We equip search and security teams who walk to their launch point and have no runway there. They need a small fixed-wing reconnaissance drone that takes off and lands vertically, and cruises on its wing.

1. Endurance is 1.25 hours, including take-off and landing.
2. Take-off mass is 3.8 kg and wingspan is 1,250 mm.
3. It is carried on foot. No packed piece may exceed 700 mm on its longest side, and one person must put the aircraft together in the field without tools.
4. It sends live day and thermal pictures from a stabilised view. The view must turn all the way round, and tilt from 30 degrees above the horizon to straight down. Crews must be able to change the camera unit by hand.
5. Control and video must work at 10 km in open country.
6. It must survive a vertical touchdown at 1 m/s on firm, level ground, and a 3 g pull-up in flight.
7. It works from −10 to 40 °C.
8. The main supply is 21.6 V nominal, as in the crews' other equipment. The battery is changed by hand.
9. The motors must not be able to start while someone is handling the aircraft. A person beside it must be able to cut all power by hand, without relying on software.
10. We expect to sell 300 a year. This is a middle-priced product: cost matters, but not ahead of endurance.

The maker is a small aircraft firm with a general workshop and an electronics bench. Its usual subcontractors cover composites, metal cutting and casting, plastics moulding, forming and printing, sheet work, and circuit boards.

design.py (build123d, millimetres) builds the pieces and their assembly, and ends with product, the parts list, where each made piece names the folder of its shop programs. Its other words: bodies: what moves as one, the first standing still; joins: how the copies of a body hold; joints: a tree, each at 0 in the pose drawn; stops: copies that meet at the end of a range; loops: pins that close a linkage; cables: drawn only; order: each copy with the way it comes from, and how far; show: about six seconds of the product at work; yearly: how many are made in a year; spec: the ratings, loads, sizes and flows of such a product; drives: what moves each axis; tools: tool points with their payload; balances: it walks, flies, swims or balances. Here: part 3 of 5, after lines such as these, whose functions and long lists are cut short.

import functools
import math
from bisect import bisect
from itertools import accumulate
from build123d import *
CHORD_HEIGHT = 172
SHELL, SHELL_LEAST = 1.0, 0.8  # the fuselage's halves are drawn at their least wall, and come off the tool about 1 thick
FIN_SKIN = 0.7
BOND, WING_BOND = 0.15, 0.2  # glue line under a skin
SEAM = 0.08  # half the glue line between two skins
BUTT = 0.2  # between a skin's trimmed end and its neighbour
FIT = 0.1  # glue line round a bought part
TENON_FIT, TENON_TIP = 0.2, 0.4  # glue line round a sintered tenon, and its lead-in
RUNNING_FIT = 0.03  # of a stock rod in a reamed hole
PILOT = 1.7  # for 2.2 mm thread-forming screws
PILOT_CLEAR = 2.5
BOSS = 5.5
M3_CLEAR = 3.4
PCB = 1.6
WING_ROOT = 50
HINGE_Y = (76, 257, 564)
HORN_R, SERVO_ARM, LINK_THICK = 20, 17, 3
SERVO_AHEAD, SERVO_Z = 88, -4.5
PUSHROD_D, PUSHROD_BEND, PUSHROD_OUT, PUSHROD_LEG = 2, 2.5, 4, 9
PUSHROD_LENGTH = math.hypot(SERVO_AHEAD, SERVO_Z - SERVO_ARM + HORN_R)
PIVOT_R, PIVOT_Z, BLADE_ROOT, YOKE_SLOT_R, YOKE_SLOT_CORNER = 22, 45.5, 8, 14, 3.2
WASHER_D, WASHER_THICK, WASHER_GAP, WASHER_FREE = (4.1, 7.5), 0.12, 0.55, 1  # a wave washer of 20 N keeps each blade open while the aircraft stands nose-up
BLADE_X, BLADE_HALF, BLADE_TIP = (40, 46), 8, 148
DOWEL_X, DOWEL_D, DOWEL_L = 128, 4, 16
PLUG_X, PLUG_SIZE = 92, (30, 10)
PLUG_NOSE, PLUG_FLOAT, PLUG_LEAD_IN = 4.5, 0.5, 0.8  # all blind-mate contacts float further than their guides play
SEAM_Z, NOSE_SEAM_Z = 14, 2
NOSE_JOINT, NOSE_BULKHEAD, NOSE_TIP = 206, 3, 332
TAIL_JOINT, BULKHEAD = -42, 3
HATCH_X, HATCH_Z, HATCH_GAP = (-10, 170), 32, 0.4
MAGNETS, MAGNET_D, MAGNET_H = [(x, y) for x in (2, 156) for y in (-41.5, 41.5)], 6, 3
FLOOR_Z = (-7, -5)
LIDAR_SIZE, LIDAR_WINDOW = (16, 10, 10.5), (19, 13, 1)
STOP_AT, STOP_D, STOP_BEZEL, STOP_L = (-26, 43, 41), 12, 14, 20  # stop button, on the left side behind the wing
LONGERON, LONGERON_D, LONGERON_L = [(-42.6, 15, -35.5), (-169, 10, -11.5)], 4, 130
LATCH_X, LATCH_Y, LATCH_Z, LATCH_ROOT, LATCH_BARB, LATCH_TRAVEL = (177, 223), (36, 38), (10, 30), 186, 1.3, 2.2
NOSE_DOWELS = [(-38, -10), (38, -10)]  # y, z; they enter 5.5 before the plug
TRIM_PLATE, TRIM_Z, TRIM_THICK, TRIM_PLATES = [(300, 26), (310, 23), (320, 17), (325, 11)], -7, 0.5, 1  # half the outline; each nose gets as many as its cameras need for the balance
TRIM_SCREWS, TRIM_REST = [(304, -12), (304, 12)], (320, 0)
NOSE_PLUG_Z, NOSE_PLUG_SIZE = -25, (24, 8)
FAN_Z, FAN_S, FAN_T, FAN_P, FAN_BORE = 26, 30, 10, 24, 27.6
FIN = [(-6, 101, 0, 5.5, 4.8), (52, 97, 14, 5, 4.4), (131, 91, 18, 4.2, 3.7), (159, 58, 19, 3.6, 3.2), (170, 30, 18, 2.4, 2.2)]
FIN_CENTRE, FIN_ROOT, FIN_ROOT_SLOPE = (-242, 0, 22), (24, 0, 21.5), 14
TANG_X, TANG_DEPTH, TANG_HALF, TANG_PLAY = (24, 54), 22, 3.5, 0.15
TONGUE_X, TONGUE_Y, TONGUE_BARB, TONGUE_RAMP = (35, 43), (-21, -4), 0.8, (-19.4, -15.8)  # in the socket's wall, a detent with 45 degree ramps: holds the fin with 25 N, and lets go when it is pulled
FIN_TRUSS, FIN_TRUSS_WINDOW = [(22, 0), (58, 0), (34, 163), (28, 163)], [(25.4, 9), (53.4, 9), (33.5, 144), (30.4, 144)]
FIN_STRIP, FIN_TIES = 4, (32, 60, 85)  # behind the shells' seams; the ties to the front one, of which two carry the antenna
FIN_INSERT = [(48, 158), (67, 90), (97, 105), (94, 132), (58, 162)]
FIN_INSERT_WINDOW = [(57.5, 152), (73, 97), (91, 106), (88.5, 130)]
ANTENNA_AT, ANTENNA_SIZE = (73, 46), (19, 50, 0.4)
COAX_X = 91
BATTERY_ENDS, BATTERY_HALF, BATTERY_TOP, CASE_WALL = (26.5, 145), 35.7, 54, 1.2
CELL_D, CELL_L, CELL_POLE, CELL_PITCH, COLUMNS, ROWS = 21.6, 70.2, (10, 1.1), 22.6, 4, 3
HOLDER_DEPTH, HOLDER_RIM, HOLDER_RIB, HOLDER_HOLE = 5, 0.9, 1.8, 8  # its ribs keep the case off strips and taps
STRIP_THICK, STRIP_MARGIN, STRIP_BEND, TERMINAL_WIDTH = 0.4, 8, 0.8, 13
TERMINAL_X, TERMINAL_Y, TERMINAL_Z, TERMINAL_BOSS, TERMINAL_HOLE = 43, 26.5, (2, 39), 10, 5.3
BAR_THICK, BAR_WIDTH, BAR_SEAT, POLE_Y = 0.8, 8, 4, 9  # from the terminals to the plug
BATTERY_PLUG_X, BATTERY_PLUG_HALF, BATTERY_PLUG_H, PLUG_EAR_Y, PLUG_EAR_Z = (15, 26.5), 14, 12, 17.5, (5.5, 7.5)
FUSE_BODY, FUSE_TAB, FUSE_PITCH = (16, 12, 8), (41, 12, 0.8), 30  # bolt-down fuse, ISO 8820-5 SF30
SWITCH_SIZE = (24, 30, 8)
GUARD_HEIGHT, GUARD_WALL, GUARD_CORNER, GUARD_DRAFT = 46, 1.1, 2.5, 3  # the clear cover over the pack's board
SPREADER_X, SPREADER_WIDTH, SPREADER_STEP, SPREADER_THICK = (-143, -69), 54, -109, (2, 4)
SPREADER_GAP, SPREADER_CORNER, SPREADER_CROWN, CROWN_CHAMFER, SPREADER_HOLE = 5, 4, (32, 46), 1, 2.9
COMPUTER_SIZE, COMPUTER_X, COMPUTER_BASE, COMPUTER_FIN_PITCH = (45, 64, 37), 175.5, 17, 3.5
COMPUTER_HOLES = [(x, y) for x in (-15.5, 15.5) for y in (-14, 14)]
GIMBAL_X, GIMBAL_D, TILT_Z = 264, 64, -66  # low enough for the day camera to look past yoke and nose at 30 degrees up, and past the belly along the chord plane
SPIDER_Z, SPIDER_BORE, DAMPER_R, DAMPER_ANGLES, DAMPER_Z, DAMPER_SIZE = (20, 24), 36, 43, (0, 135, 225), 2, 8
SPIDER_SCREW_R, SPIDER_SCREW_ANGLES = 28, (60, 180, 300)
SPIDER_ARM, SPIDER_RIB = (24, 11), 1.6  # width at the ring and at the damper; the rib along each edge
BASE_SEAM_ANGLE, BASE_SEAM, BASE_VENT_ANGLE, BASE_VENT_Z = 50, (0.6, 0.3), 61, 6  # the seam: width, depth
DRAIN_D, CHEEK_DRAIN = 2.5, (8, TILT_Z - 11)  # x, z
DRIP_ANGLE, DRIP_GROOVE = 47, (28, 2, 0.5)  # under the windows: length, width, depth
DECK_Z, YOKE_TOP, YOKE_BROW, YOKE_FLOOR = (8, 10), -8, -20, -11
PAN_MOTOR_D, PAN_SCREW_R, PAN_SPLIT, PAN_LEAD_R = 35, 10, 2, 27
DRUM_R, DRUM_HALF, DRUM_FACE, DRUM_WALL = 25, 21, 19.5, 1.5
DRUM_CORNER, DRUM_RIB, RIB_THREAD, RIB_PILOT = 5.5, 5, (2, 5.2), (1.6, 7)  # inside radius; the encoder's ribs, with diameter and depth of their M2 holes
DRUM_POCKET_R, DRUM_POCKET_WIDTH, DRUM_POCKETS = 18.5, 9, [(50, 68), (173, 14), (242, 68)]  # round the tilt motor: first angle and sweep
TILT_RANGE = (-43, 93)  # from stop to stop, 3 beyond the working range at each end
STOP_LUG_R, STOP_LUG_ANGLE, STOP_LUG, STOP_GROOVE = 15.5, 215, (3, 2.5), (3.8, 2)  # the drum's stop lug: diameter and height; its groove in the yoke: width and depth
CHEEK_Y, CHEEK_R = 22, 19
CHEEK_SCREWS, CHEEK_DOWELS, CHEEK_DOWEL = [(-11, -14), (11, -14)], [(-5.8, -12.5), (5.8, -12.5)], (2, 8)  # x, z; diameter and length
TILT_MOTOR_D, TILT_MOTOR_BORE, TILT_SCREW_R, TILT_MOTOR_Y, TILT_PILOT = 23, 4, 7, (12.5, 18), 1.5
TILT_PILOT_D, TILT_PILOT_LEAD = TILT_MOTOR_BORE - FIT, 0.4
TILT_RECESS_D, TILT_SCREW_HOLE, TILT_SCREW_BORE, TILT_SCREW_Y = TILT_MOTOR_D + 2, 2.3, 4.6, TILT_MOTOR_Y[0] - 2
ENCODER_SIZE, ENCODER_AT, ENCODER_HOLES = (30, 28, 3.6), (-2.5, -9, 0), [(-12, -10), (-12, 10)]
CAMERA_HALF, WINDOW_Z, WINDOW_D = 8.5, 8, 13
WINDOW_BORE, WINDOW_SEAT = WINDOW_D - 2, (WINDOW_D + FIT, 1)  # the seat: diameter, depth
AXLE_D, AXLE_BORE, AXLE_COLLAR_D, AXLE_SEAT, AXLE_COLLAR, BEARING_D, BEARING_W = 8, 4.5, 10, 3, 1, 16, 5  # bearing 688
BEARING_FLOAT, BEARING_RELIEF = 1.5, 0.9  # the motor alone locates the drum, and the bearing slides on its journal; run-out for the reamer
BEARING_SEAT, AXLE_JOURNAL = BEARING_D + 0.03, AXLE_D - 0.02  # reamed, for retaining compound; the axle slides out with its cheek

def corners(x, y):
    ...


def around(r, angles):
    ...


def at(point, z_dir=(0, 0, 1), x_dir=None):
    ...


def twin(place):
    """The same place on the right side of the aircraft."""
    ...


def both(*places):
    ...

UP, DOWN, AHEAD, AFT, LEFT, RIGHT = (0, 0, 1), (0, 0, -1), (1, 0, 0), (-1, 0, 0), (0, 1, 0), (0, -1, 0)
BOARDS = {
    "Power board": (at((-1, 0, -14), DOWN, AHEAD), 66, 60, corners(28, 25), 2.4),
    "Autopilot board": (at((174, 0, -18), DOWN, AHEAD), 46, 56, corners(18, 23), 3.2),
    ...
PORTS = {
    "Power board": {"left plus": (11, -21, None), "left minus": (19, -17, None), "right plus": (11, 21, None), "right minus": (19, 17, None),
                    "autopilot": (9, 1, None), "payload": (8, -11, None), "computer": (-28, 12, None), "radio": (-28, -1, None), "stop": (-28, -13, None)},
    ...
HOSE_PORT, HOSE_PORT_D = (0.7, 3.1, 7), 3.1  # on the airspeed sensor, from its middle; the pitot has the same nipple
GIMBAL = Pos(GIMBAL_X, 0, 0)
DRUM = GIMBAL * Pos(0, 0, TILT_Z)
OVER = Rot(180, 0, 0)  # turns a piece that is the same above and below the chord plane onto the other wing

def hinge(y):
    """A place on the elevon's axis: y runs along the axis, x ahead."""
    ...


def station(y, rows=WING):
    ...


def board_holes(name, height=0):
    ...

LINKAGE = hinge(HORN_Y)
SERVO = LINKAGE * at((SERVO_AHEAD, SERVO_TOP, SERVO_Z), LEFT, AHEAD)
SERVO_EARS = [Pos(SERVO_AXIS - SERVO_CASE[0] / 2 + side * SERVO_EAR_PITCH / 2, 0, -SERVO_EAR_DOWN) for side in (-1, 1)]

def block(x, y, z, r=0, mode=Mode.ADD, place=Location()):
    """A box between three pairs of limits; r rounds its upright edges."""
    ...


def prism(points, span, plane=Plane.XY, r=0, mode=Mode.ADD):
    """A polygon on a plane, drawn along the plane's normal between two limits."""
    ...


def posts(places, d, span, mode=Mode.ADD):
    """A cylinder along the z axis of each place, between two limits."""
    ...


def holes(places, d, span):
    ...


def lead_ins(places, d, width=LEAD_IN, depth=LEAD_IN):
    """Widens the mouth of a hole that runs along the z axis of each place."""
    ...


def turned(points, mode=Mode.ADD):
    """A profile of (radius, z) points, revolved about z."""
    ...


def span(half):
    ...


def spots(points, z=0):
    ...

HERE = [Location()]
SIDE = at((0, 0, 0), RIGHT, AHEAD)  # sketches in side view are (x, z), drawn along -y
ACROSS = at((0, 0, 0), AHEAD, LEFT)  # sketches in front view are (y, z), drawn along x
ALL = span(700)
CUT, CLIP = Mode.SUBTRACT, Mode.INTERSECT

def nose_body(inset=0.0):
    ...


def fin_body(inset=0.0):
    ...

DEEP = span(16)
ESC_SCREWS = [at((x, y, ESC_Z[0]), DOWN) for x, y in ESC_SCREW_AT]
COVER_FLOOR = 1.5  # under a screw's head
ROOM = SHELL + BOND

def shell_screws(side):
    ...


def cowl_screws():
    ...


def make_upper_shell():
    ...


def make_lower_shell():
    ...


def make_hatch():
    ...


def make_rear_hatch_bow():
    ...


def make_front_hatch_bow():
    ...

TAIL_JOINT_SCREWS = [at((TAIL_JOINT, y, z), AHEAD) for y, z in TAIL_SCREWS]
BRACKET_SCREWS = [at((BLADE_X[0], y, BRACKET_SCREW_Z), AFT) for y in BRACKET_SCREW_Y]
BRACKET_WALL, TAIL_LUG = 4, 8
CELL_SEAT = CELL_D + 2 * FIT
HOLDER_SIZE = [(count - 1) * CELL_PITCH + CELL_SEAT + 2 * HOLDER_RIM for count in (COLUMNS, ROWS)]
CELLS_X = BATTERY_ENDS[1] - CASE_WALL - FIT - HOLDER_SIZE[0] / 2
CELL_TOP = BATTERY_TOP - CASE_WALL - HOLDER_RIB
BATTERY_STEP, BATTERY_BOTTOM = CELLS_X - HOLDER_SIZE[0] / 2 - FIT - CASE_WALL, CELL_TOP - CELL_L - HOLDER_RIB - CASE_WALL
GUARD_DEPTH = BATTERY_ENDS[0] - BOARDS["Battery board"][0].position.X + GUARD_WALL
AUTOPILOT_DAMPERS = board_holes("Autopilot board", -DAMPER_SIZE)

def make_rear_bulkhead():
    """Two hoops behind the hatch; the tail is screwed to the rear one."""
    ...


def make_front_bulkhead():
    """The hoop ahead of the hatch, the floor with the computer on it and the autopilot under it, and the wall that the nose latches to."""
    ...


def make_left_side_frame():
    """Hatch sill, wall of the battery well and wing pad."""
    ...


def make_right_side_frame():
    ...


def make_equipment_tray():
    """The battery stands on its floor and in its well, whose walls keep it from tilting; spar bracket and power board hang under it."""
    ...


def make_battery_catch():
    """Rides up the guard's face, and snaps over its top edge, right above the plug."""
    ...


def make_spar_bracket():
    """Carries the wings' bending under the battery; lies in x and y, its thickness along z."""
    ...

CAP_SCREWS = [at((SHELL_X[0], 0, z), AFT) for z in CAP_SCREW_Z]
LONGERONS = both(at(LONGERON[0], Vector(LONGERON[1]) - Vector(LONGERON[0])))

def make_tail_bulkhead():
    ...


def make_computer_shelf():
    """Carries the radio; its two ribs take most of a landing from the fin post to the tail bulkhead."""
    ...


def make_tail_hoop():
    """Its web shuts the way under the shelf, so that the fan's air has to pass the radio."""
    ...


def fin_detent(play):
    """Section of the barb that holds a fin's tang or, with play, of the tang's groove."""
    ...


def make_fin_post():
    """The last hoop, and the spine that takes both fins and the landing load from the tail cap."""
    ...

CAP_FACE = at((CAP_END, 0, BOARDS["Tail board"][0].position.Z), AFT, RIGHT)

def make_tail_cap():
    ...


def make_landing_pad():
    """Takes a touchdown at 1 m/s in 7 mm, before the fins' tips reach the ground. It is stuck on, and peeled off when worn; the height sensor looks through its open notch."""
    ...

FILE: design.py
def make_nose_latch():
    """A leaf whose free end is pressed in through the cowl to let the nose go; the same piece serves both sides."""
    catch = NOSE_JOINT + NOSE_BULKHEAD + 0.1
    with BuildPart() as latch:
        prism([(LATCH_X[0], LATCH_Y[0]), (LATCH_X[1], LATCH_Y[0]), (LATCH_X[1], LATCH_Y[1] - 0.6), (LATCH_X[1] - 4, LATCH_Y[1] + LATCH_BARB), (catch, LATCH_Y[1] + LATCH_BARB),
               (catch, LATCH_Y[1]), (LATCH_X[0], LATCH_Y[1])], span((LATCH_Z[1] - LATCH_Z[0]) / 2))
    return latch.part


FAN = at((NOSE_JOINT + NOSE_BULKHEAD, 0, FAN_Z), AHEAD, LEFT)
FAN_SCREWS = [FAN * Pos(x, FAN_P / 2) for x in span(FAN_P / 2)]
DAMPERS = [GIMBAL * p for p in spots(around(DAMPER_R, DAMPER_ANGLES), DAMPER_Z)]
LATCH_HOLE, LATCH_PRESS = 16, (LATCH_X[1] - 4, sum(LATCH_Z) / 2)  # for a finger
PITOT_D, PITOT_X, NIPPLE = 4, (328, 342), 4


TRAY_WALL, RIM_WALL = ROOM + 0.4, ROOM + 1.5


def make_nose_bulkhead():
    """Carries fan, payload board and plug; it is bonded into the nose tray."""
    with BuildPart() as upper:
        block((NOSE_JOINT, NOSE_JOINT + NOSE_BULKHEAD), span(60), (NOSE_SEAM_Z + FIT, 70))
        add(nose_body(ROOM), mode=CLIP)
    with BuildPart() as bulkhead:
        block((NOSE_JOINT, NOSE_JOINT + NOSE_BULKHEAD), span(60), (-50, NOSE_SEAM_Z + 1))
        add(nose_body(TRAY_WALL + FIT), mode=CLIP)
        add(upper.part)
        holes([FAN], FAN_BORE, (-5, 1))
        posts(FAN_SCREWS, BOSS + 1, (-7, 0))
        holes(FAN_SCREWS, 2.2, (-7, 1))
        holes([at((NOSE_JOINT, y, z), AHEAD) for y, z in NOSE_DOWELS], DOWEL_D + 0.25, (0, 5))
        lead_ins([at((NOSE_JOINT, y, z), AHEAD) for y, z in NOSE_DOWELS], DOWEL_D + 0.25)
        block(span(NOSE_PLUG_SIZE[0] / 2 + FIT), [NOSE_PLUG_Z + z for z in span(NOSE_PLUG_SIZE[1] / 2 + FIT)], (NOSE_JOINT, NOSE_JOINT + 5), mode=CUT, place=ACROSS)
        for side in (-1, 1):
            block((NOSE_JOINT, NOSE_JOINT + 5), (side * (LATCH_Y[0] - LATCH_TRAVEL), side * (LATCH_Y[1] + 0.05)), (LATCH_Z[0] - 0.5, LATCH_Z[1] + 0.5), mode=CUT)
        posts(board_holes("Payload board"), BOSS, (-5, 0))
        holes(board_holes("Payload board"), PILOT, (-8, 0))
    return bulkhead.part


def make_nose_tray():
    """Lower half of the nose, with its tip and the gimbal's posts."""
    with BuildPart() as rim:
        block((NOSE_JOINT + NOSE_BULKHEAD, NOSE_TIP + 0.5), span(60), (-2, NOSE_SEAM_Z + 2))
        add(nose_body(RIM_WALL), mode=CUT)
        posts(cowl_screws(), BOSS + 1.5, (-7, 0))
        add(nose_body(ROOM), mode=CLIP)
    with BuildPart() as room:
        add(nose_body(TRAY_WALL))
        posts(DAMPERS, 9, (-40, 0), CUT)
        posts(spots([*TRIM_SCREWS, TRIM_REST], TRIM_Z), BOSS, (-20, 0), CUT)
        block((NOSE_JOINT - 1, NOSE_TIP - 1), ALL, ALL, mode=CLIP)
    with BuildPart() as tray:
        add(nose_body())
        block((ALL[0], NOSE_JOINT), ALL, ALL, mode=CUT)
        block((ALL[0], NOSE_TIP + 0.2), ALL, (NOSE_SEAM_Z, 100), mode=CUT)
        add(room.part, mode=CUT)
        add(rim.part)
        holes([GIMBAL], GIMBAL_D + 5, (-60, 0))
        holes(DAMPERS, 4, (-6, 0))  # M3 heat-set inserts
        holes(cowl_screws(), PILOT, (-8, 0))
        holes(spots(TRIM_SCREWS, TRIM_Z), PILOT, (-7.5, 0))
        holes([at((0, 0, NOSE_SEAM_Z), AHEAD)], PITOT_D + FIT, (PITOT_X[0], PITOT_X[1] + 1))
    return tray.part


def make_trim_plate():
    with BuildPart() as plate:
        prism([*TRIM_PLATE, *[(x, -y) for x, y in TRIM_PLATE[::-1]]], (0, TRIM_THICK), r=2)
        holes([Pos(GIMBAL_X + DAMPER_R, 0)], 9.6, (0, TRIM_THICK))  # over the front damper's post
        holes(spots(TRIM_SCREWS), PILOT_CLEAR, (0, TRIM_THICK))
    return plate.part


def make_nose_cowl():
    with BuildPart() as cowl:
        add(nose_body())
        add(nose_body(SHELL), mode=CUT)
        block((NOSE_JOINT + 0.2, NOSE_TIP), ALL, (NOSE_SEAM_Z + 2 * SEAM, 100), mode=CLIP)
        holes([SIDE * Pos(LATCH_PRESS)], LATCH_HOLE, ALL)
        holes(cowl_screws(), PILOT_CLEAR, span(3))
    return cowl.part


# ---------------------------------------------------------------- fins

FIN_ROOM = FIN_SKIN + BOND
ANTENNA = Pos(ANTENNA_AT) * Rot(0, 0, -FIN_ROOT_SLOPE)


@functools.cache
def make_fin_shell_a():
    with BuildPart() as shell:
        add(fin_body())
        add(fin_body(FIN_SKIN), mode=CUT)
        block(ALL, (BUTT, ALL[1]), (SEAM, 20), mode=CLIP)
    return shell.part


def make_fin_shell_b():
    return mirror(make_fin_shell_a(), Plane.XY)


def make_fin_spar():
    """Root rib, antenna carrier, the strips behind both seams, and the truss that leads a landing on the fin's tip into its solid tang."""
    (x0, x1), end = TANG_X, -TANG_DEPTH
    nose = [(station(y, FIN)[1], y) for y in (0, FIN[1][0], FIN_INSERT[2][1] - 4)]
    tail = [(station(y, FIN)[2], y) for y in (0, *(row[0] for row in FIN[1:4]), FIN_TRUSS[2][1])]
    with BuildPart() as spar:
        prism(FIN_TRUSS, DEEP)
        prism(FIN_TRUSS_WINDOW, DEEP, r=1, mode=CUT)
        block((0, 110), (0, 3), DEEP)
        block((0, FIN_TRUSS[2][0] - 1), (FIN_TRUSS[2][1] - 3, FIN_TRUSS[2][1]), DEEP)
        for edge, way in ((nose, -1), (tail, 1)):
            prism([(x - way * 2, y) for x, y in edge] + [(x + way * FIN_STRIP, y) for x, y in edge[::-1]], DEEP)
        for y in FIN_TIES:
            block((25, FIN[0][1]), (y - 2, y + 2), (-1.4, 0))
        add(fin_body(FIN_ROOM), mode=CLIP)
        prism([(x0, 0), (x0, end + 2), (x0 + 1, end), (x1 - 1, end), (x1, end + 2), (x1, 0)], span(TANG_HALF))
        prism(fin_detent(FIT), (TONGUE_X[0] - 0.5, TONGUE_X[1] + 0.5), Plane.YZ, mode=CUT)
        prism([(end, TANG_HALF - 1), (end + 1, TANG_HALF), (end, TANG_HALF)], TANG_X, Plane.YZ, mode=CUT)
        holes([at((COAX_X, 0, 0), LEFT)], 2.6, (-1, 5))
    return spar.part


def make_fin_insert():
    with BuildPart() as insert:
        prism(FIN_INSERT, DEEP)
        prism(FIN_INSERT_WINDOW, DEEP, r=1, mode=CUT)
        add(fin_body(FIN_ROOM), mode=CLIP)
    return insert.part


# ---------------------------------------------------------------- battery

CELL_X = [(k - (COLUMNS - 1) / 2) * CELL_PITCH for k in range(COLUMNS)]
CELL_Y = [(k - (ROWS - 1) / 2) * CELL_PITCH for k in range(ROWS)]
SERIES = [(0, 0), (1, 0), (1, 1), (1, 2), (0, 2), (0, 1)]  # each pair from minus to plus: rear or front, row; every second one stands plus pole up
CELL_SPOTS = [(x, CELL_Y[row], k % 2) for k, (front, row) in enumerate(SERIES) for x in CELL_X[2 * front:2 * front + 2]]
CELL_GAPS = [(x, y) for x in (-CELL_PITCH, 0, CELL_PITCH) for y in span(CELL_PITCH / 2)]
# Pack plus on the fuse, fuse on the switch, the switch on the plug's bar, and pack minus on the other bar
TERMINALS = [at((TERMINAL_X, y, z), AFT, LEFT) for y, z in ((TERMINAL_Y - FUSE_PITCH, TERMINAL_Z[1]), (TERMINAL_Y, TERMINAL_Z[1]), (TERMINAL_Y, TERMINAL_Z[0]), (-TERMINAL_Y, TERMINAL_Z[0]))]
TERMINAL_REACH = CELLS_X + CELL_X[1] + STRIP_MARGIN - TERMINAL_X
BATTERY_PLUG = at((sum(BATTERY_PLUG_X) / 2, 0, FLOOR_Z[1]), UP, LEFT)
BATTERY_PLUG_SIZE = (2 * BATTERY_PLUG_HALF, BATTERY_PLUG_X[1] - BATTERY_PLUG_X[0])
PLUG_EARS = spots([(x, 0) for x in span(PLUG_EAR_Y)], PLUG_EAR_Z[1])
PLUG_FOOT = PLUG_EAR_Y + 3.5
GUARD = at((BATTERY_ENDS[0], 0, BOARDS["Battery board"][0].position.Z), AFT, LEFT)


def make_battery_case():
    """Goes over the finished pack from above. With the guard and the board off, the fuse is changed through its rear wall."""
    (x0, x1), y, top = BATTERY_ENDS, BATTERY_HALF, BATTERY_TOP
    seats, wall = board_holes("Battery board", PCB), (x0 - 1, x0 + CASE_WALL + 0.05)
    with BuildPart() as case:
        block(BATTERY_ENDS, span(y), (BATTERY_BOTTOM, top), 2)
        for side in (-1, 1):
            prism([(side * y, top - 0.8), (side * y, top), (side * (y - 0.8), top)], BATTERY_ENDS, Plane.YZ, mode=CUT)
        posts(seats, BOSS - 0.5, (0, x0 + 0.5 - seats[0].position.X))
        block((x0 + CASE_WALL, x1 - CASE_WALL), span(y - CASE_WALL), (BATTERY_BOTTOM, top - CASE_WALL), 0.7, CUT)
        block((x0, BATTERY_STEP), ALL, (BATTERY_BOTTOM, FLOOR_Z[1]), mode=CUT)
        holes(seats, PILOT, (0, 9))
        block(span(24), (12, top - 3), wall, 3, CUT, ACROSS)
        block((0, y - 2.5), [TERMINAL_Z[1] + z for z in span(FUSE_BODY[1] / 2 + 0.3)], wall, 1, CUT, ACROSS)
        for half, height in ((PLUG_FOOT, PLUG_EAR_Z[0]), (BATTERY_PLUG_HALF, BATTERY_PLUG_H)):
            block(wall, span(half + TENON_FIT), (FLOOR_Z[1], FLOOR_Z[1] + height + TENON_FIT), mode=CUT)
    return case.part


def make_battery_lid():
    """The pack's chassis: the floor under the cells, the wall that parts them from the terminals, and the foot that the plug is screwed to."""
    y, low = BATTERY_HALF - CASE_WALL - FIT, FLOOR_Z[1]
    with BuildPart() as lid:
        block((BATTERY_STEP, BATTERY_ENDS[1] - CASE_WALL - FIT), span(y), (BATTERY_BOTTOM, BATTERY_BOTTOM + CASE_WALL), 0.8)
        block((BATTERY_STEP, BATTERY_STEP + CASE_WALL), span(y), (BATTERY_BOTTOM, CELL_TOP))
        block((BATTERY_ENDS[0] + CASE_WALL + FIT, BATTERY_STEP + 1), span(y), (low, low + CASE_WALL), 0.8)
        block((BATTERY_PLUG_X[0] - CASE_WALL, BATTERY_ENDS[0] + 2 * CASE_WALL), span(PLUG_FOOT), (low, low + PLUG_EAR_Z[0]), 1)
        block(*[span(v / 2 + FIT) for v in BATTERY_PLUG_SIZE], (0, BATTERY_PLUG_H), mode=CUT, place=BATTERY_PLUG)
        block((BATTERY_ENDS[0] - 1, TERMINAL_X), span(BATTERY_PLUG_HALF - 2), (low + CASE_WALL, 10), mode=CUT)
        holes([BATTERY_PLUG * p for p in PLUG_EARS], PILOT, (-10, 0))
        posts(TERMINALS, TERMINAL_BOSS, (TERMINAL_X - BATTERY_STEP - 0.5, 0))
        holes(TERMINALS, 6, (TERMINAL_X - BATTERY_STEP, 0))  # M5 heat-set inserts
    return lid.part


def make_cell_holder():
    """Seats the cells' ends, which lie on z = 0, and covers the can's rim round each plus pole. Turned end over end, it is the lower holder."""
    x, y = (v / 2 for v in HOLDER_SIZE)
    with BuildPart() as holder:
        block(span(x), span(y), (-HOLDER_DEPTH, 0), 1)
        for side in (-1, 1):
            block(span(x - 1), (side * (y - HOLDER_RIM), side * y), (0, HOLDER_RIB))
        block(span(0.45), span(STRIP_MARGIN - 2), (0, HOLDER_RIB))
        for u, v, plus in CELL_SPOTS:
            holes([Pos(u, v)], CELL_SEAT, (-HOLDER_DEPTH, -CELL_POLE[1] * plus))
            holes([Pos(u, v)], CELL_POLE[0] + 2, (-HOLDER_DEPTH, 0))
        holes(spots(CELL_GAPS), HOLDER_HOLE, (-HOLDER_DEPTH, 0))
    return holder.part


def cell_strip(columns, rows):
    return box(*[(count - 1) * CELL_PITCH + 2 * STRIP_MARGIN for count in (columns, rows)], STRIP_THICK, 2)


def make_link_strip():
    return cell_strip(2, 2)


def make_long_strip():
    return cell_strip(COLUMNS, 1)


def bent_strip(legs, width, thick, hole):
    """One leg lies on z = 0 toward +x, the other hangs behind x = 0 and has a terminal's hole so far down."""
    with BuildPart() as strip:
        with BuildSketch(Plane.XZ) as side:
            Polygon((legs[0], 0), (0, 0), (0, -legs[1]), (-thick, -legs[1]), (-thick, thick), (legs[0], thick), align=None)
            for corner, r in (((0, 0), STRIP_BEND), ((-thick, thick), STRIP_BEND + thick)):
                fillet(side.vertices().sort_by_distance((*corner, 0))[0], r)
        extrude(side.sketch, amount=width / 2, both=True)
        holes([at((0, 0, -hole), AFT)], TERMINAL_HOLE, (0, thick))
    return strip.part


# Legs, width, thickness and place of the hole
PLUS_STRIP, MINUS_STRIP = (((TERMINAL_REACH, CELL_TOP - z + 5), TERMINAL_WIDTH, STRIP_THICK, CELL_TOP - z) for z in TERMINAL_Z[::-1])
BAR_REACH = TERMINAL_Y - POLE_Y - BAR_THICK / 2
PLUG_BAR = ((TERMINAL_X - STRIP_THICK - BAR_THICK - BATTERY_PLUG_X[1] + BAR_SEAT, BAR_REACH + 5), BAR_WIDTH, BAR_THICK, BAR_REACH)


def make_plus_strip():
    return bent_strip(*PLUS_STRIP)


def make_minus_strip():
    return bent_strip(*MINUS_STRIP)


def make_plug_bar():
    return bent_strip(*PLUG_BAR)


def guard_body(inset=0.0, below=0):
    inset_at_foot = inset - below * math.tan(math.radians(GUARD_DRAFT))
    with BuildPart() as guard:
        with BuildSketch(Plane.XY.offset(-below)):
            RectangleRounded(2 * (BATTERY_HALF - inset_at_foot), GUARD_HEIGHT - 2 * inset_at_foot, GUARD_CORNER + GUARD_WALL - inset_at_foot)
        extrude(amount=GUARD_DEPTH - inset + below, taper=GUARD_DRAFT)
    return guard.part


def make_battery_guard():
    """Shuts the pack's board and the fuse chamber in; the board's screws hold it."""
    with BuildPart() as guard:
        add(guard_body())
        fillet(guard.edges().group_by(Axis.Z)[-1], GUARD_WALL)
        add(guard_body(GUARD_WALL), mode=CUT)
        block(ALL, ALL, (-1, BUTT), mode=CUT)
        holes(spots(BOARDS["Battery board"][3], GUARD_DEPTH), PILOT_CLEAR, (-GUARD_WALL, 0))
    return guard.part


def make_cell():
    r, pole, rim = CELL_D / 2, CELL_POLE[0] / 2, CELL_L - CELL_POLE[1]
    return lathe((0, 0), (r - 0.4, 0), (r, 0.5), (r, rim - 0.5), (r - 0.4, rim), (pole, rim), (pole, CELL_L), (0, CELL_L))


def make_fuse():
    """Its tabs lie on z = 0, with their holes at x = 0 and one pitch on."""
    middle = Pos(FUSE_PITCH / 2, 0)
    with BuildPart() as fuse:
        block(span(FUSE_TAB[0] / 2), span(FUSE_TAB[1] / 2), (0, FUSE_TAB[2]), 2, place=middle)
        block(*[span(v / 2) for v in FUSE_BODY], 1, place=middle)
        holes(spots([(0, 0), (FUSE_PITCH, 0)]), TERMINAL_HOLE, (0, FUSE_TAB[2]))
    return fuse.part


def make_battery_switch():
    """Its tabs lie on z = 0, with their holes at y = 0 and one pitch on."""
    pitch, (length, width, height) = TERMINAL_Z[1] - TERMINAL_Z[0], SWITCH_SIZE
    with BuildPart() as switch:
        block(span(6), (-5, pitch + 5), (0, STRIP_THICK), 2)
        block((6.5 - width, 6.5), ((pitch - length) / 2, (pitch + length) / 2), (STRIP_THICK - height, STRIP_THICK), 1)
        holes(spots([(0, 0), (0, pitch)]), TERMINAL_HOLE, (0, STRIP_THICK))
    return switch.part

def make_battery_plug():
    with BuildPart() as part:
        add(plug(BATTERY_PLUG_SIZE, BATTERY_PLUG_H))
        block(span(PLUG_FOOT - 0.5), span(3.5), PLUG_EAR_Z, 2)
        holes(PLUG_EARS, PILOT_CLEAR, (-3, 0))
        for x in span(POLE_Y):  # solder slots
            block([x + v for v in span(BAR_THICK / 2 + 0.05)], (-BATTERY_PLUG_SIZE[1], BAR_SEAT - BATTERY_PLUG_SIZE[1] / 2), [TERMINAL_Z[0] - FLOOR_Z[1] + v for v in span(BAR_WIDTH / 2 + 0.05)], mode=CUT)
    return part.part


# ---------------------------------------------------------------- radio and boards

SPREADER_HOLES = [(p.position.X, p.position.Y) for p in board_holes("Carrier board")]
CROWN_X = (SPREADER_STEP, SPREADER_STEP + SPREADER_CROWN[0])


def make_heat_spreader():
    with BuildPart() as spreader:
        block(SPREADER_X, span(SPREADER_WIDTH / 2), (0, SPREADER_THICK[0]), SPREADER_CORNER)
        block(CROWN_X, span(SPREADER_CROWN[1] / 2), SPREADER_THICK, SPREADER_CORNER)
        chamfer(spreader.edges().group_by(Axis.Z)[-1], CROWN_CHAMFER)
        holes(spots(SPREADER_HOLES), SPREADER_HOLE, (0, SPREADER_THICK[1]))
    return spreader.part


BATTERY_PINS = [(sum(BATTERY_PLUG_X) / 2 - BOARDS["Power board"][0].position.X, y) for y in span(POLE_Y)]
BATTERY_PIN_HOLE, FEED_HOLE = 3.6, 3.75


def board(name, plated=()):
    place, length, width, places, d = BOARDS[name]
    with BuildPart() as pcb:
        with BuildSketch():
            RectangleRounded(length, width, 2) if width else Circle(length / 2)
            with Locations(*places):
                Circle(d / 2, mode=CUT)
        extrude(amount=PCB)
        for points, size in plated:
            holes(spots(points), size, (0, PCB))
    return pcb.part


def make_power_board():
    feeds = [PORTS["Power board"][f"{side} {pole}"][:2] for side in ("left", "right") for pole in ("plus", "minus")]
    return board("Power board", [(BATTERY_PINS, BATTERY_PIN_HOLE), (feeds, FEED_HOLE)])


def make_autopilot_board():
    return board("Autopilot board")


def make_battery_board():
    return board("Battery board")


def make_carrier_board():
    return board("Carrier board")


def make_tail_board():
    return board("Tail board")


def make_payload_board():
    return board("Payload board")


def make_gimbal_board():
    return board("Gimbal board")


def make_wing_board():
    return board("Wing board")


def make_navigation_board():
    return board("Navigation board")


# ---------------------------------------------------------------- gimbal

SPIDER_SCREWS = spots(around(SPIDER_SCREW_R, SPIDER_SCREW_ANGLES), SPIDER_Z[1])
PAN_SCREWS = around(PAN_SCREW_R, (60, 180, 300))
TILT_HOLES = around(TILT_SCREW_R, (30, 150, 270))
TILT_SCREWS = [at((x, 0, z), LEFT) for x, z in TILT_HOLES]
SPIDER_PAD = (DAMPER_Z + DAMPER_SIZE, DAMPER_Z + DAMPER_SIZE + 3)
TILT_AXIS = [at((0, 0, 0), LEFT)]


def spider_arm():
    """Tapers from the ring down to its damper, with a rib along each edge."""
    r, (low, high), (root, tip) = GIMBAL_D / 2, SPIDER_Z, [width / 2 for width in SPIDER_ARM]
    under = [(r - 5, high - 1.2), (r - 5, low), (r + 0.4, low), (r + 0.4, low - 2), (DAMPER_R - 6, SPIDER_PAD[0]), (DAMPER_R, SPIDER_PAD[0]), (DAMPER_R, SPIDER_PAD[1])]
    plan = lambda inset: [(r - 5, inset - root), (DAMPER_R, inset - tip), (DAMPER_R, tip - inset), (r - 5, root - inset)]
    with BuildPart() as arm:
        prism([*under, (DAMPER_R, SPIDER_PAD[1] + 1.5), (r + 2.5, high - 1.2)], span(root), Plane(SIDE))
        prism(plan(SPIDER_RIB), (0, high), mode=CUT)
        prism([*under, (DAMPER_R - 3.5, SPIDER_PAD[1]), (r + 0.5, high - 1.2)], span(root), Plane(SIDE))
        prism(plan(0), (0, high), mode=CLIP)
    return arm.part


def make_gimbal_spider():
    r, (low, high), arm = GIMBAL_D / 2, SPIDER_Z, spider_arm()
    with BuildPart() as spider:
        turned([(SPIDER_BORE / 2, low), (r + 1, low), (r + 1, high - 1.5), (r - 0.5, high), (SPIDER_BORE / 2 + 1, high), (SPIDER_BORE / 2, high - 1)])
        add([Rot(0, 0, angle) * arm for angle in DAMPER_ANGLES])
        posts(spots(around(DAMPER_R, DAMPER_ANGLES)), SPIDER_ARM[1], SPIDER_PAD)
        holes(spots(around(DAMPER_R, DAMPER_ANGLES)), M3_CLEAR, SPIDER_PAD)
        holes(SPIDER_SCREWS, PILOT_CLEAR, (-5, 0))
    return spider.part


def make_gimbal_base():
    r, seats = GIMBAL_D / 2, [GIMBAL.inverse() * p for p in board_holes("Gimbal board")]
    with BuildPart() as base:
        turned([(4.3, DECK_Z[0]), (r - 1.5, DECK_Z[0]), (r - 1.5, YOKE_TOP + 0.6), (r, YOKE_TOP + 0.6), (r, SPIDER_Z[0]), (r - 1.5, SPIDER_Z[0]), (r - 1.5, DECK_Z[1]), (4.3, DECK_Z[1])])
        posts(SPIDER_SCREWS, BOSS + 0.5, (DECK_Z[0] - SPIDER_Z[1], SPIDER_Z[0] - SPIDER_Z[1]))
        posts(seats, BOSS, (-6, 0))
        holes(SPIDER_SCREWS, PILOT, (-17, 0))
        holes(seats, PILOT, (-7, 0))
        holes(spots(PAN_SCREWS), 2.8, DECK_Z)
        holes([Pos(0, PAN_LEAD_R)], 5, DECK_Z)  # pan motor's lead
        block((-r - 1, -r + 10), (6, 12), (SPIDER_Z[0] - 5, SPIDER_Z[0]), mode=CUT)  # payload cable
        for side in (-1, 1):
            block((r - BASE_SEAM[1], r + 1), span(BASE_SEAM[0] / 2), (YOKE_TOP, SPIDER_Z[0]), mode=CUT, place=Rot(0, 0, side * BASE_SEAM_ANGLE))
            holes([Rot(0, 0, side * BASE_VENT_ANGLE) * at((r, 0, BASE_VENT_Z), AFT)], DRAIN_D, (-1, 2))
    return base.part


def gimbal_frame():
    """The pan yoke with both its cheeks."""
    r = GIMBAL_D / 2
    with BuildPart() as frame:
        with BuildSketch(Plane(SIDE)):
            with Locations((0, (YOKE_TOP + YOKE_BROW) / 2)):
                Rectangle(2 * DRUM_R, YOKE_TOP - YOKE_BROW)
            with Locations((0, TILT_Z)):
                Circle(CHEEK_R)
            make_hull()
        extrude(amount=r, both=True)
        block(ALL, span(CHEEK_Y), (YOKE_BROW, -100), mode=CUT)
        posts(HERE, GIMBAL_D + 2, (YOKE_BROW, YOKE_TOP))
        turned([(0, YOKE_TOP), (r, YOKE_TOP), (r, TILT_Z - CHEEK_R + 7), (r - 6, TILT_Z - CHEEK_R - 1), (0, TILT_Z - CHEEK_R - 1)], CLIP)
        holes([at((0, 0, YOKE_BROW - 21), LEFT)], 2 * DRUM_R + 1.6, span(CHEEK_Y))  # an arch that lightens the yoke, and opens its cable way from below
        block(span(22), span(CHEEK_Y - 7), (YOKE_BROW, YOKE_FLOOR), 5, CUT)
        block(span(2), span(r - 1.8), (YOKE_FLOOR - 6, YOKE_FLOOR), mode=CUT)  # cable way to both cheeks
        holes([SIDE * Pos(CHEEK_DRAIN)], DRAIN_D, span(r))
    return frame.part


CHEEK_SCREW_SEATS = [at((x, -CHEEK_Y - 3, z), RIGHT) for x, z in CHEEK_SCREWS]
CHEEK_DOWEL_SEATS = [at((x, -CHEEK_Y, z), RIGHT) for x, z in CHEEK_DOWELS]
CHEEK_DOWEL_HOLES = (CHEEK_DOWEL[0] - 0.02, CHEEK_DOWEL[0] + RUNNING_FIT)  # reamed: tight in the yoke, sliding in the cheek
AXLE_HOLE = at((0, -CHEEK_Y - AXLE_COLLAR, TILT_Z), RIGHT)
ENCODER = at(ENCODER_AT, RIGHT, AHEAD)
ENCODER_SCREWS = [ENCODER * p for p in spots(ENCODER_HOLES)]


def motor_pilot(place):
    """Centres the tilt motor by its hollow shaft."""
    with Locations(place * Pos(0, 0, TILT_PILOT - TILT_PILOT_LEAD / 2)):
        Cone(TILT_PILOT_D / 2, TILT_PILOT_D / 2 - TILT_PILOT_LEAD, TILT_PILOT_LEAD)
    posts([place], TILT_PILOT_D, (0, TILT_PILOT - TILT_PILOT_LEAD))


def arc_slots(r, width, arcs):
    """Round-ended slots about the origin, each from a first angle through a sweep."""
    with BuildSketch() as slots:
        for first, sweep_angle in arcs:
            with BuildLine(mode=Mode.PRIVATE):
                middle = CenterArc((0, 0), r, first, sweep_angle)
            SlotArc(middle, width)
    return slots.sketch


def along_tilt_axis(sketch, y, mode=Mode.ADD):
    """Draws a sketch in side view between two limits in y."""
    extrude(Pos(0, y[1], 0) * SIDE * sketch, amount=y[1] - y[0], dir=RIGHT, mode=mode)


def make_gimbal_yoke():
    play = math.degrees((STOP_GROOVE[0] - STOP_LUG[0]) / 2 / STOP_LUG_R)
    groove = arc_slots(STOP_LUG_R, STOP_GROOVE[0], [(STOP_LUG_ANGLE - TILT_RANGE[1] + play, TILT_RANGE[1] - TILT_RANGE[0] - 2 * play)])
    with BuildPart() as yoke:
        add(gimbal_frame())
        block(ALL, (-CHEEK_Y, ALL[1]), ALL, mode=CLIP)
        holes(HERE, 5.1, (YOKE_FLOOR, YOKE_TOP))
        holes(spots(PAN_SCREWS), 2.8, (YOKE_FLOOR, YOKE_TOP))
        holes([Pos(0, 0, TILT_Z) * p for p in TILT_SCREWS], TILT_SCREW_HOLE, (CHEEK_Y, 40))
        holes([Pos(0, 0, TILT_Z) * p for p in TILT_SCREWS], TILT_SCREW_BORE, (CHEEK_Y + 3, 40))
        block(span(2), (CHEEK_Y, CHEEK_Y + 4), (TILT_Z + 5, YOKE_FLOOR - 1), mode=CUT)
        holes(CHEEK_SCREW_SEATS, PILOT, (-11, 0))
        holes(CHEEK_DOWEL_SEATS, CHEEK_DOWEL_HOLES[0], (-CHEEK_DOWEL[1] / 2 - 1, 0))
        motor_pilot(at((0, CHEEK_Y, TILT_Z), RIGHT))
        along_tilt_axis(Pos(0, TILT_Z) * groove, (CHEEK_Y, CHEEK_Y + STOP_GROOVE[1]), CUT)  # its ends stop the drum
    return yoke.part


def make_gimbal_cheek():
    with BuildPart() as cheek:
        add(gimbal_frame())
        block(ALL, (ALL[0], -CHEEK_Y), ALL, mode=CLIP)
        holes([AXLE_HOLE], AXLE_COLLAR_D + 0.6, (-AXLE_COLLAR, 0))
        holes([AXLE_HOLE], AXLE_D + RUNNING_FIT, (0, AXLE_SEAT + 1))
        with Locations(AXLE_HOLE * Pos(0, 0, AXLE_SEAT + 1)):
            Cone(AXLE_D / 2 - FIT, 0, 0.3 * AXLE_D, align=(Align.CENTER, Align.CENTER, Align.MIN), mode=CUT)  # the drill's point
        lead_ins([AXLE_HOLE], AXLE_D + RUNNING_FIT, 0.3, 0.3)
        holes(CHEEK_DOWEL_SEATS, CHEEK_DOWEL_HOLES[1], (0, CHEEK_DOWEL[1] / 2 + 1))
        lead_ins(CHEEK_DOWEL_SEATS, CHEEK_DOWEL_HOLES[1], 0.3, 0.3)
        block(span(2.2), (-CHEEK_Y - AXLE_COLLAR - AXLE_SEAT + 0.01, 1.8 - GIMBAL_D / 2), (TILT_Z - 2.2, YOKE_FLOOR - 1), mode=CUT)
        holes(CHEEK_SCREW_SEATS, PILOT_CLEAR, (-4, 0))
        holes(CHEEK_SCREW_SEATS, 4.8, (0, 10))
    return cheek.part


WINDOWS = [at((DRUM_FACE, 0, z), AHEAD, LEFT) for z in span(WINDOW_Z)[::-1]]
LID_Y = -DRUM_HALF + 2
RIB_ENDS = [(p.position.X, p.position.Z) for p in ENCODER_SCREWS]
STOP_LUG_AT = around(STOP_LUG_R, [STOP_LUG_ANGLE])[0]


def drum_section(inset=0.0):
    with BuildSketch() as outline:
        Circle(DRUM_R - inset)
        with Locations((DRUM_FACE - inset * 4 / 3 + 10, 0)):
            Rectangle(20, 60, mode=CUT)
        if inset:
            fillet(outline.vertices(), DRUM_CORNER)
    return outline.sketch


def drum_outline(y, inset=0.0, mode=Mode.ADD):
    along_tilt_axis(drum_section(inset), y, mode)


def camera_room():
    """The drum's inside, less the two ribs that carry the encoder."""
    inside = drum_section(DRUM_WALL)
    with BuildSketch() as room:
        add(inside)
        for x, z in RIB_ENDS:
            SlotCenterPoint((2 * x, 2 * z), (x, z), DRUM_RIB, mode=CUT)
        offset(amount=-DRUM_CORNER)
        offset(amount=DRUM_CORNER)
    return room.sketch


def make_camera_drum():
    """The heat sink of both cameras, which are bonded to its floor with thermal adhesive, and of the encoder."""
    with BuildPart() as drum:
        drum_outline((LID_Y, DRUM_HALF))
        drum_outline((LID_Y, ENCODER_AT[1]), DRUM_WALL, CUT)
        along_tilt_axis(camera_room(), (ENCODER_AT[1], CAMERA_HALF), CUT)
        along_tilt_axis(arc_slots(DRUM_POCKET_R, DRUM_POCKET_WIDTH, DRUM_POCKETS), (CAMERA_HALF, DRUM_HALF - DRUM_WALL), CUT)
        holes(TILT_AXIS, TILT_RECESS_D, (TILT_MOTOR_Y[0], DRUM_HALF))
        holes(TILT_SCREWS, TILT_SCREW_HOLE, (CAMERA_HALF, DRUM_HALF))
        holes(TILT_SCREWS, TILT_SCREW_BORE, (CAMERA_HALF, TILT_SCREW_Y))
        motor_pilot(at((0, TILT_MOTOR_Y[0], 0), LEFT))
        posts([at((STOP_LUG_AT[0], DRUM_HALF, STOP_LUG_AT[1]), LEFT)], STOP_LUG[0], (0, STOP_LUG[1]))
        for d, depth in (RIB_THREAD, RIB_PILOT):
            holes(ENCODER_SCREWS, d, (-depth, 0))
        holes(WINDOWS, WINDOW_BORE, (-3, 0))
        holes(WINDOWS, WINDOW_SEAT[0], (-WINDOW_SEAT[1], 0))
        with BuildSketch(Plane(Rot(0, DRIP_ANGLE, 0) * at((DRUM_R - DRIP_GROOVE[2], 0, 0), AHEAD, LEFT))):
            SlotOverall(*DRIP_GROOVE[:2])  # round-ended
        extrude(amount=DRUM_WALL, mode=CUT)
    return drum.part


def make_drum_lid():
    with BuildPart() as lid:
        drum_outline((-DRUM_HALF, LID_Y))
        drum_outline((LID_Y, LID_Y + 2), DRUM_WALL + 0.15)
        drum_outline((LID_Y, LID_Y + 2), DRUM_WALL + 1.5, CUT)
        posts(TILT_AXIS, BEARING_D + 4, (-DRUM_HALF, BEARING_W + 1.2 - DRUM_HALF))
        holes(TILT_AXIS, BEARING_SEAT, (-DRUM_HALF, BEARING_W - DRUM_HALF))
        holes(TILT_AXIS, BEARING_SEAT + 0.8, (BEARING_W - BEARING_RELIEF - DRUM_HALF, BEARING_W - DRUM_HALF))
        lead_ins([at((0, -DRUM_HALF, 0), LEFT)], BEARING_SEAT)
        holes(TILT_AXIS, BEARING_D - 2.5, (-DRUM_HALF, 0))
    return lid.part


AXLE_CHAMFER = 0.3
AXLE_LENGTH = AXLE_SEAT + AXLE_COLLAR + BEARING_W + BEARING_FLOAT


def make_tilt_axle():
    r, journal, collar = AXLE_D / 2, AXLE_JOURNAL / 2, AXLE_SEAT + AXLE_COLLAR
    with BuildPart() as axle:
        turned([(AXLE_BORE / 2, 0), (r - AXLE_CHAMFER, 0), (r, AXLE_CHAMFER), (r, AXLE_SEAT), (AXLE_COLLAR_D / 2, AXLE_SEAT), (AXLE_COLLAR_D / 2, collar),
                (journal, collar), (journal, AXLE_LENGTH - AXLE_CHAMFER), (journal - AXLE_CHAMFER, AXLE_LENGTH), (AXLE_BORE / 2, AXLE_LENGTH)])
    return axle.part


# ---------------------------------------------------------------- bought parts


def gimbal_motor_half(d, bore, height, screws, thread):
    """Stator or rotor of a hollow gimbal motor: its mounting face lies on z = 0."""
    with BuildPart() as half:
        turned([(bore / 2, 0), (d / 2 - 1, 0), (d / 2, 1), (d / 2, height), (bore / 2, height)])
        holes(spots(screws), thread, (0, min(height, 4.5)))
    return half.part


def box(length, width, height, r=0):
    with BuildPart() as part:
        block(span(length / 2), span(width / 2), (0, height), r)
    return part.part


def lathe(*points):
    with BuildPart() as part:
        turned(points)
    return part.part


def plug(size, height):
    """Body on z = 0 to height, with a keyed nose below."""
    with BuildPart() as part:
        block(span(size[0] / 2), span(size[1] / 2), (0, height), 1)
        block((2 - size[0] / 2, size[0] / 2 - 3), span(size[1] / 2 - 2), (-PLUG_NOSE, 0), 1)
        chamfer(part.edges().group_by(Axis.Z)[0], PLUG_LEAD_IN)
    return part.part


def socket(size, height):
    """Body on z = -height to 0, open upward for the plug's nose."""
    with BuildPart() as part:
        block(span(size[0] / 2), span(size[1] / 2), (-height, 0), 1)
        block((2 - PLUG_FLOAT - size[0] / 2, size[0] / 2 - 3 + PLUG_FLOAT), span(size[1] / 2 - 2 + PLUG_FLOAT), (-PLUG_NOSE - 0.3, 0), 1, CUT)
    return part.part


def camera(height, back):
    """Looks along z; its lens ends 2.2 behind z = 0."""
    with BuildPart() as core:
        block(span(CAMERA_HALF), span(height / 2), (-back, -9.5), 1)
        posts(HERE, WINDOW_D - 2, (-9.5, -2.2))
        holes(HERE, WINDOW_D - 5, (-3, -2.2))
    return core.part


def make_image_computer():
    (length, width, height), pitch = COMPUTER_SIZE, COMPUTER_FIN_PITCH
    with BuildPart() as computer:
        block(span(length / 2), span(width / 2), (0, height), 1)
        for k in range(-8, 9):
            block(ALL, (k * pitch - 1.2, k * pitch + 1.2), (COMPUTER_BASE, height), mode=CUT)
        holes(spots(COMPUTER_HOLES), 2, (0, 5))
    return computer.part


def make_video_encoder():
    (length, width, height) = ENCODER_SIZE
    with BuildPart() as encoder:
        block(span(length / 2), span(width / 2), (0, PCB), 2)
        block((6 - length / 2, length / 2 - 1), span(width / 2 - 1), (PCB, height), 1)
        holes(spots(ENCODER_HOLES), 2.4, (0, PCB))
    return encoder.part


def make_height_sensor():
    with BuildPart() as sensor:
        block(span(LIDAR_SIZE[0] / 2), span(LIDAR_SIZE[1] / 2), (-LIDAR_SIZE[2], 0), 1)
        holes(spots([(-4, 0), (4, 0)]), 6, (-LIDAR_SIZE[2], 1 - LIDAR_SIZE[2]))
    return sensor.part


def make_fan_frame():
    with BuildPart() as frame:
        block(span(FAN_S / 2), span(FAN_S / 2), (0, FAN_T), 2.5)
        holes(HERE, FAN_BORE, (0, FAN_T))
        posts(HERE, 16, (0, 1.8))
        for angle in (30, 150, 270):
            block((7, FAN_BORE / 2 + 0.5), span(1.5), (0, 1.8), place=Rot(0, 0, angle))
        holes(spots(corners(FAN_P / 2, FAN_P / 2)), 3.2, (0, FAN_T))
    return frame.part


def make_fan_rotor():
    with BuildPart() as rotor:
        for k in range(7):
            block((7, FAN_BORE / 2 - 1.2), span(4), span(0.4), place=Rot(0, 0, k * 360 / 7) * Pos(0, 0, FAN_T / 2 + 0.8) * Rot(40, 0, 0))
        posts(HERE, 16, (1.8, FAN_T - 0.5))
    return rotor.part


def screw(d, length, head_d, head, style):
    """Bears on z = 0, with its shank toward -z."""
    tip = [(0, -length), (0.2, -length), (d / 2, 0.8 * d - length)] if style == "tapping" else [(0, -length), (0.38 * d, -length), (d / 2, 0.12 * d - length)]
    crown = {"cap": [(head_d / 2, 0.9 * head), (head_d / 2 - 0.1 * head, head)], "button": [(head_d / 2, 0.15 * head), (0.42 * head_d, 0.55 * head), (0.22 * head_d, head)]}
    with BuildPart() as part:
        turned([*tip, (d / 2, 0), (head_d / 2, 0), *crown.get(style, [(head_d / 2, 0.55 * head), (0.32 * head_d, head)]), (0, head)])
        with BuildSketch(Plane.XY.offset(head)):
            if style in crown:
                RegularPolygon(d * (0.42 if style == "cap" else 0.33), 6, major_radius=False)
            else:
                Rectangle(0.5 * head_d, 0.5)
                Rectangle(0.5, 0.5 * head_d)
        extrude(amount=-0.55 * head, mode=CUT)
    return part.part


def countersunk_screw(d, length, head_d):
    """Its head's top lies on z = 0."""
    with BuildPart() as part:
        turned([(0, -length), (0.4 * d, -length), (d / 2, 0.1 * d - length), (d / 2, (d - head_d) / 2), (head_d / 2, 0), (0, 0)])
        with BuildSketch():
            RegularPolygon(d * 0.33, 6, major_radius=False)
        extrude(amount=-0.4 * d, mode=CUT)
    return part.part


def nut(d, across, metal, collar=0):
    """A hexagon nut; a lock nut has its nylon ring in the collar."""
    with BuildPart() as part:
        with BuildSketch():
            RegularPolygon(across / 2, 6, major_radius=False)
        extrude(amount=metal)
        if collar:
            turned([(0, metal), (0.47 * across, metal), (0.4 * across, metal + collar), (0, metal + collar)])
        holes(HERE, d, (0, metal + collar))
    return part.part


def make_thumb_screw():
    with BuildPart() as part:
        turned([(0, -10), (1.2, -10), (1.5, -9.7), (1.5, 0), (5.7, 0), (6, 0.3), (6, 2.2), (5.7, 2.5), (0, 2.5)])
        holes(spots(around(6.1, range(0, 360, 15))), 0.8, (0, 2.5))
    return part.part


def pin(d, length):
    return lathe((0, 0), (0.4 * d, 0), (d / 2, 0.1 * d), (d / 2, length - 0.1 * d), (0.4 * d, length), (0, length))


def insert(d, length):
    return lathe((d / 2, 0), (d / 2, -length), (d / 2 + 0.5, -length), (d / 2 + 0.5, 0))


def make_stop_button():
    r = STOP_D / 2
    return lathe((0, -STOP_L), (r - 0.7, -STOP_L), (r - 0.7, -8.7), (r, -8), (r, 0), (STOP_BEZEL / 2, 0), (STOP_BEZEL / 2, 1.5), (4.5, 1.5), (4.5, 3), (3.5, 3.5), (0, 3.5))


def make_pitot_tube():
    length = PITOT_X[1] - PITOT_X[0]
    return lathe((0.5, -NIPPLE), (HOSE_PORT_D / 2 - 0.3, -NIPPLE), (HOSE_PORT_D / 2, 1 - NIPPLE), (HOSE_PORT_D / 2, 0), (PITOT_D / 2, 0), (PITOT_D / 2, length), (0.5, length))


def make_landing_plug():
    # Its ribs are 4.5 across, and are drawn as they lie in the tube
    return lathe((0, -2), (2.2, -2), (3, -1), (3, 0), *[p for z in (0, 2, 4) for p in ((2.04, z), (2.04, z + 1), (1.7, z + 2))], (0, 6))


def make_damper():
    """Rubber bobbin: an M3 stud below z = 0, an M3 hole in its top."""
    r = DAMPER_SIZE / 2
    return lathe((0, -4.5), (1.5, -4.5), (1.5, 0), (r, 0), (r, 1), (r - 0.6, r), (r, DAMPER_SIZE - 1), (r, DAMPER_SIZE), (1.5, DAMPER_SIZE), (1.5, r), (0, r))


# ---------------------------------------------------------------- places

FLIGHT = Pos(0, 0, CHORD_HEIGHT)
WINGS = [Location(), OVER]
ALONG_HINGE = Rot(-90, 0, 0)
PUSHROD = LINKAGE * at((0, PUSHROD_OUT, -HORN_R), LEFT, (SERVO_AHEAD, 0, SERVO_Z - SERVO_ARM + HORN_R))
KEEPERS = [PUSHROD * Pos(x, 0, -PUSHROD_OUT - LINK_THICK / 2 - 0.9) for x in (0, PUSHROD_LENGTH)]
PIVOTS = [Rot(0, 0, angle) * Pos(PIVOT_R, 0, PIVOT_Z) for angle in (0, 180)]
BLADE_SEATS = [p * Pos(0, -WASHER_GAP / 2) for p in PIVOTS]
HINGE = hinge(HINGE_Y[0]) * ALONG_HINGE
WING_PLUG = at((PLUG_X, WING_ROOT, 0), LEFT, AHEAD)
NOSE_PLUG = at((NOSE_JOINT, 0, NOSE_PLUG_Z), AHEAD, LEFT)
CARRIER_TOP = BOARDS["Carrier board"][0].position.Z + PCB
PACK_TOP, PACK_BOTTOM = Pos(CELLS_X, 0, CELL_TOP), Pos(CELLS_X, 0, CELL_TOP - CELL_L) * Rot(0, 180, 0)
CELLS = [Pos(CELLS_X + x, y, CELL_TOP - CELL_L) if plus_up else PACK_TOP * Pos(x, y) * OVER for x, y, plus_up in CELL_SPOTS]
# Each strip joins pair k to the next: on top if pair k stands plus pole up
STRIPS = {k: at((CELLS_X + sum(c[0] for c in four) / 4, sum(c[1] for c in four) / 4, CELL_TOP - CELL_L * (1 - k % 2)), UP if k % 2 else DOWN, AHEAD)
          for k in range(len(SERIES) - 1) for four in [CELL_SPOTS[2 * k:2 * k + 4]]}
LONG_STRIPS = [k for k in STRIPS if SERIES[k][1] == SERIES[k + 1][1]]
LINK_STRIPS = [k for k in STRIPS if k not in LONG_STRIPS]
PLUS_END, MINUS_END = (Pos(TERMINAL_X, TERMINALS[k].position.Y, CELL_TOP) for k in (0, -1))
PLUG_BARS = both(at((TERMINAL_X - STRIP_THICK - BAR_THICK, POLE_Y + BAR_THICK / 2, TERMINAL_Z[0]), RIGHT, AFT))
THERMISTOR = PACK_TOP * Pos(CELL_X[1], CELL_Y[1]) * Rot(0, 0, -45) * Pos(CELL_D / 2 + 1.52, 0, -CELL_L / 2)  # on a cell in the middle of the pack
WING_BOARDS = [BOARDS["Wing board"][0], twin(BOARDS["Wing board"][0]) * Rot(0, 0, 180)]
TILT_BEARING, TILT_AXLE = (DRUM * at((0, y, 0), LEFT) for y in (-DRUM_HALF, -CHEEK_Y - AXLE_COLLAR - AXLE_SEAT))

SHELL_SCREWS = [*shell_screws(1), *shell_screws(-1), *cowl_screws()]
SMALL_SCREWS = {
    **{name: board_holes(name, PCB) for name in ("Power board", "Tail board", "Payload board", "Gimbal board", "Navigation board")},
    "battery plug": [BATTERY_PLUG * p for p in PLUG_EARS],
    "left board": board_holes("Wing board", PCB), "right board": [twin(p) for p in board_holes("Wing board", PCB)],
    "left servo": [SERVO * ear * Pos(0, 0, 2) for ear in SERVO_EARS], "right servo": [twin(SERVO * ear * Pos(0, 0, 2)) for ear in SERVO_EARS],
    "left controller": [p * Pos(0, 0, COVER_FLOOR) for p in ESC_SCREWS], "right controller": [twin(p * Pos(0, 0, COVER_FLOOR)) for p in ESC_SCREWS],
    "cap": [p * Pos(0, 0, COVER_FLOOR) for p in CAP_SCREWS],
}


def flown(piece, places=HERE):
    return [FLIGHT * place * piece for place in places]


if __name__ == "__main__":
    small_screw, long_screw = screw(2.2, 6.5, 4.2, 1.83, "tapping"), screw(2.2, 9.5, 4.2, 1.83, "tapping")
    m2_screw, dowel = screw(2, 6, 4, 1.6, "pan"), pin(DOWEL_D, DOWEL_L)
    magnet = lathe((0, 0), (MAGNET_D / 2 - 0.15, 0), (MAGNET_D / 2, 0.2), (MAGNET_D / 2, MAGNET_H - 0.2), (MAGNET_D / 2 - 0.15, MAGNET_H), (0, MAGNET_H))
    assembly = Compound(children=[
        *flown(make_equipment_tray()),  # Equipment tray
        *flown(make_left_side_frame()),  # Left side frame
        *flown(make_right_side_frame()),  # Right side frame
        *flown(make_front_bulkhead()),  # Front bulkhead
        *flown(make_rear_bulkhead()),  # Rear bulkhead
        *flown(make_battery_catch()),  # Battery catch
        *flown(make_spar_bracket(), [Pos(BLADE_X[0], 0) * ACROSS]),  # Spar bracket
        *flown(screw(3, 10, 5.5, 3, "cap"), [p * Pos(0, 0, BRACKET_WALL) for p in BRACKET_SCREWS]),  # Bracket screw
        *flown(make_tail_bulkhead()),  # Tail bulkhead
        *flown(make_computer_shelf()),  # Computer shelf
        *flown(make_tail_hoop()),  # Tail hoop
        *flown(make_fin_post()),  # Fin post
        *flown(pin(LONGERON_D, LONGERON_L), LONGERONS),  # Longeron
        *flown(screw(3, 8, 5.7, 1.65, "button"), [p * Pos(0, 0, BULKHEAD) for p in TAIL_JOINT_SCREWS]),  # Tail screw
        *flown(insert(3, 4), [*TAIL_JOINT_SCREWS, *AUTOPILOT_DAMPERS, *DAMPERS]),  # Frame insert
        *flown(make_tail_cap()),  # Tail cap
        *flown(box(*LIDAR_WINDOW, 1), [CAP_FACE * Pos(0, 0, -LIDAR_WINDOW[2])]),  # Sensor window
        *flown(make_landing_pad(), [CAP_FACE]),  # Landing pad
        *flown(make_upper_shell()),  # Upper shell
        *flown(make_lower_shell()),  # Lower shell
        *flown(small_screw, SHELL_SCREWS),  # Shell screw
        *flown(make_hatch()),  # Hatch
        *flown(make_rear_hatch_bow()),  # Rear hatch bow
        *flown(make_front_hatch_bow()),  # Front hatch bow
        *flown(magnet, spots(MAGNETS, HATCH_Z - MAGNET_H) + spots(MAGNETS, HATCH_Z)),  # Magnet
        *flown(make_nose_bulkhead()),  # Nose bulkhead
        *flown(make_nose_tray()),  # Nose tray
        *flown(make_nose_cowl()),  # Nose cowl
        *flown(make_nose_latch(), [Pos(0, 0, sum(LATCH_Z) / 2) * p for p in WINGS]),  # Nose latch
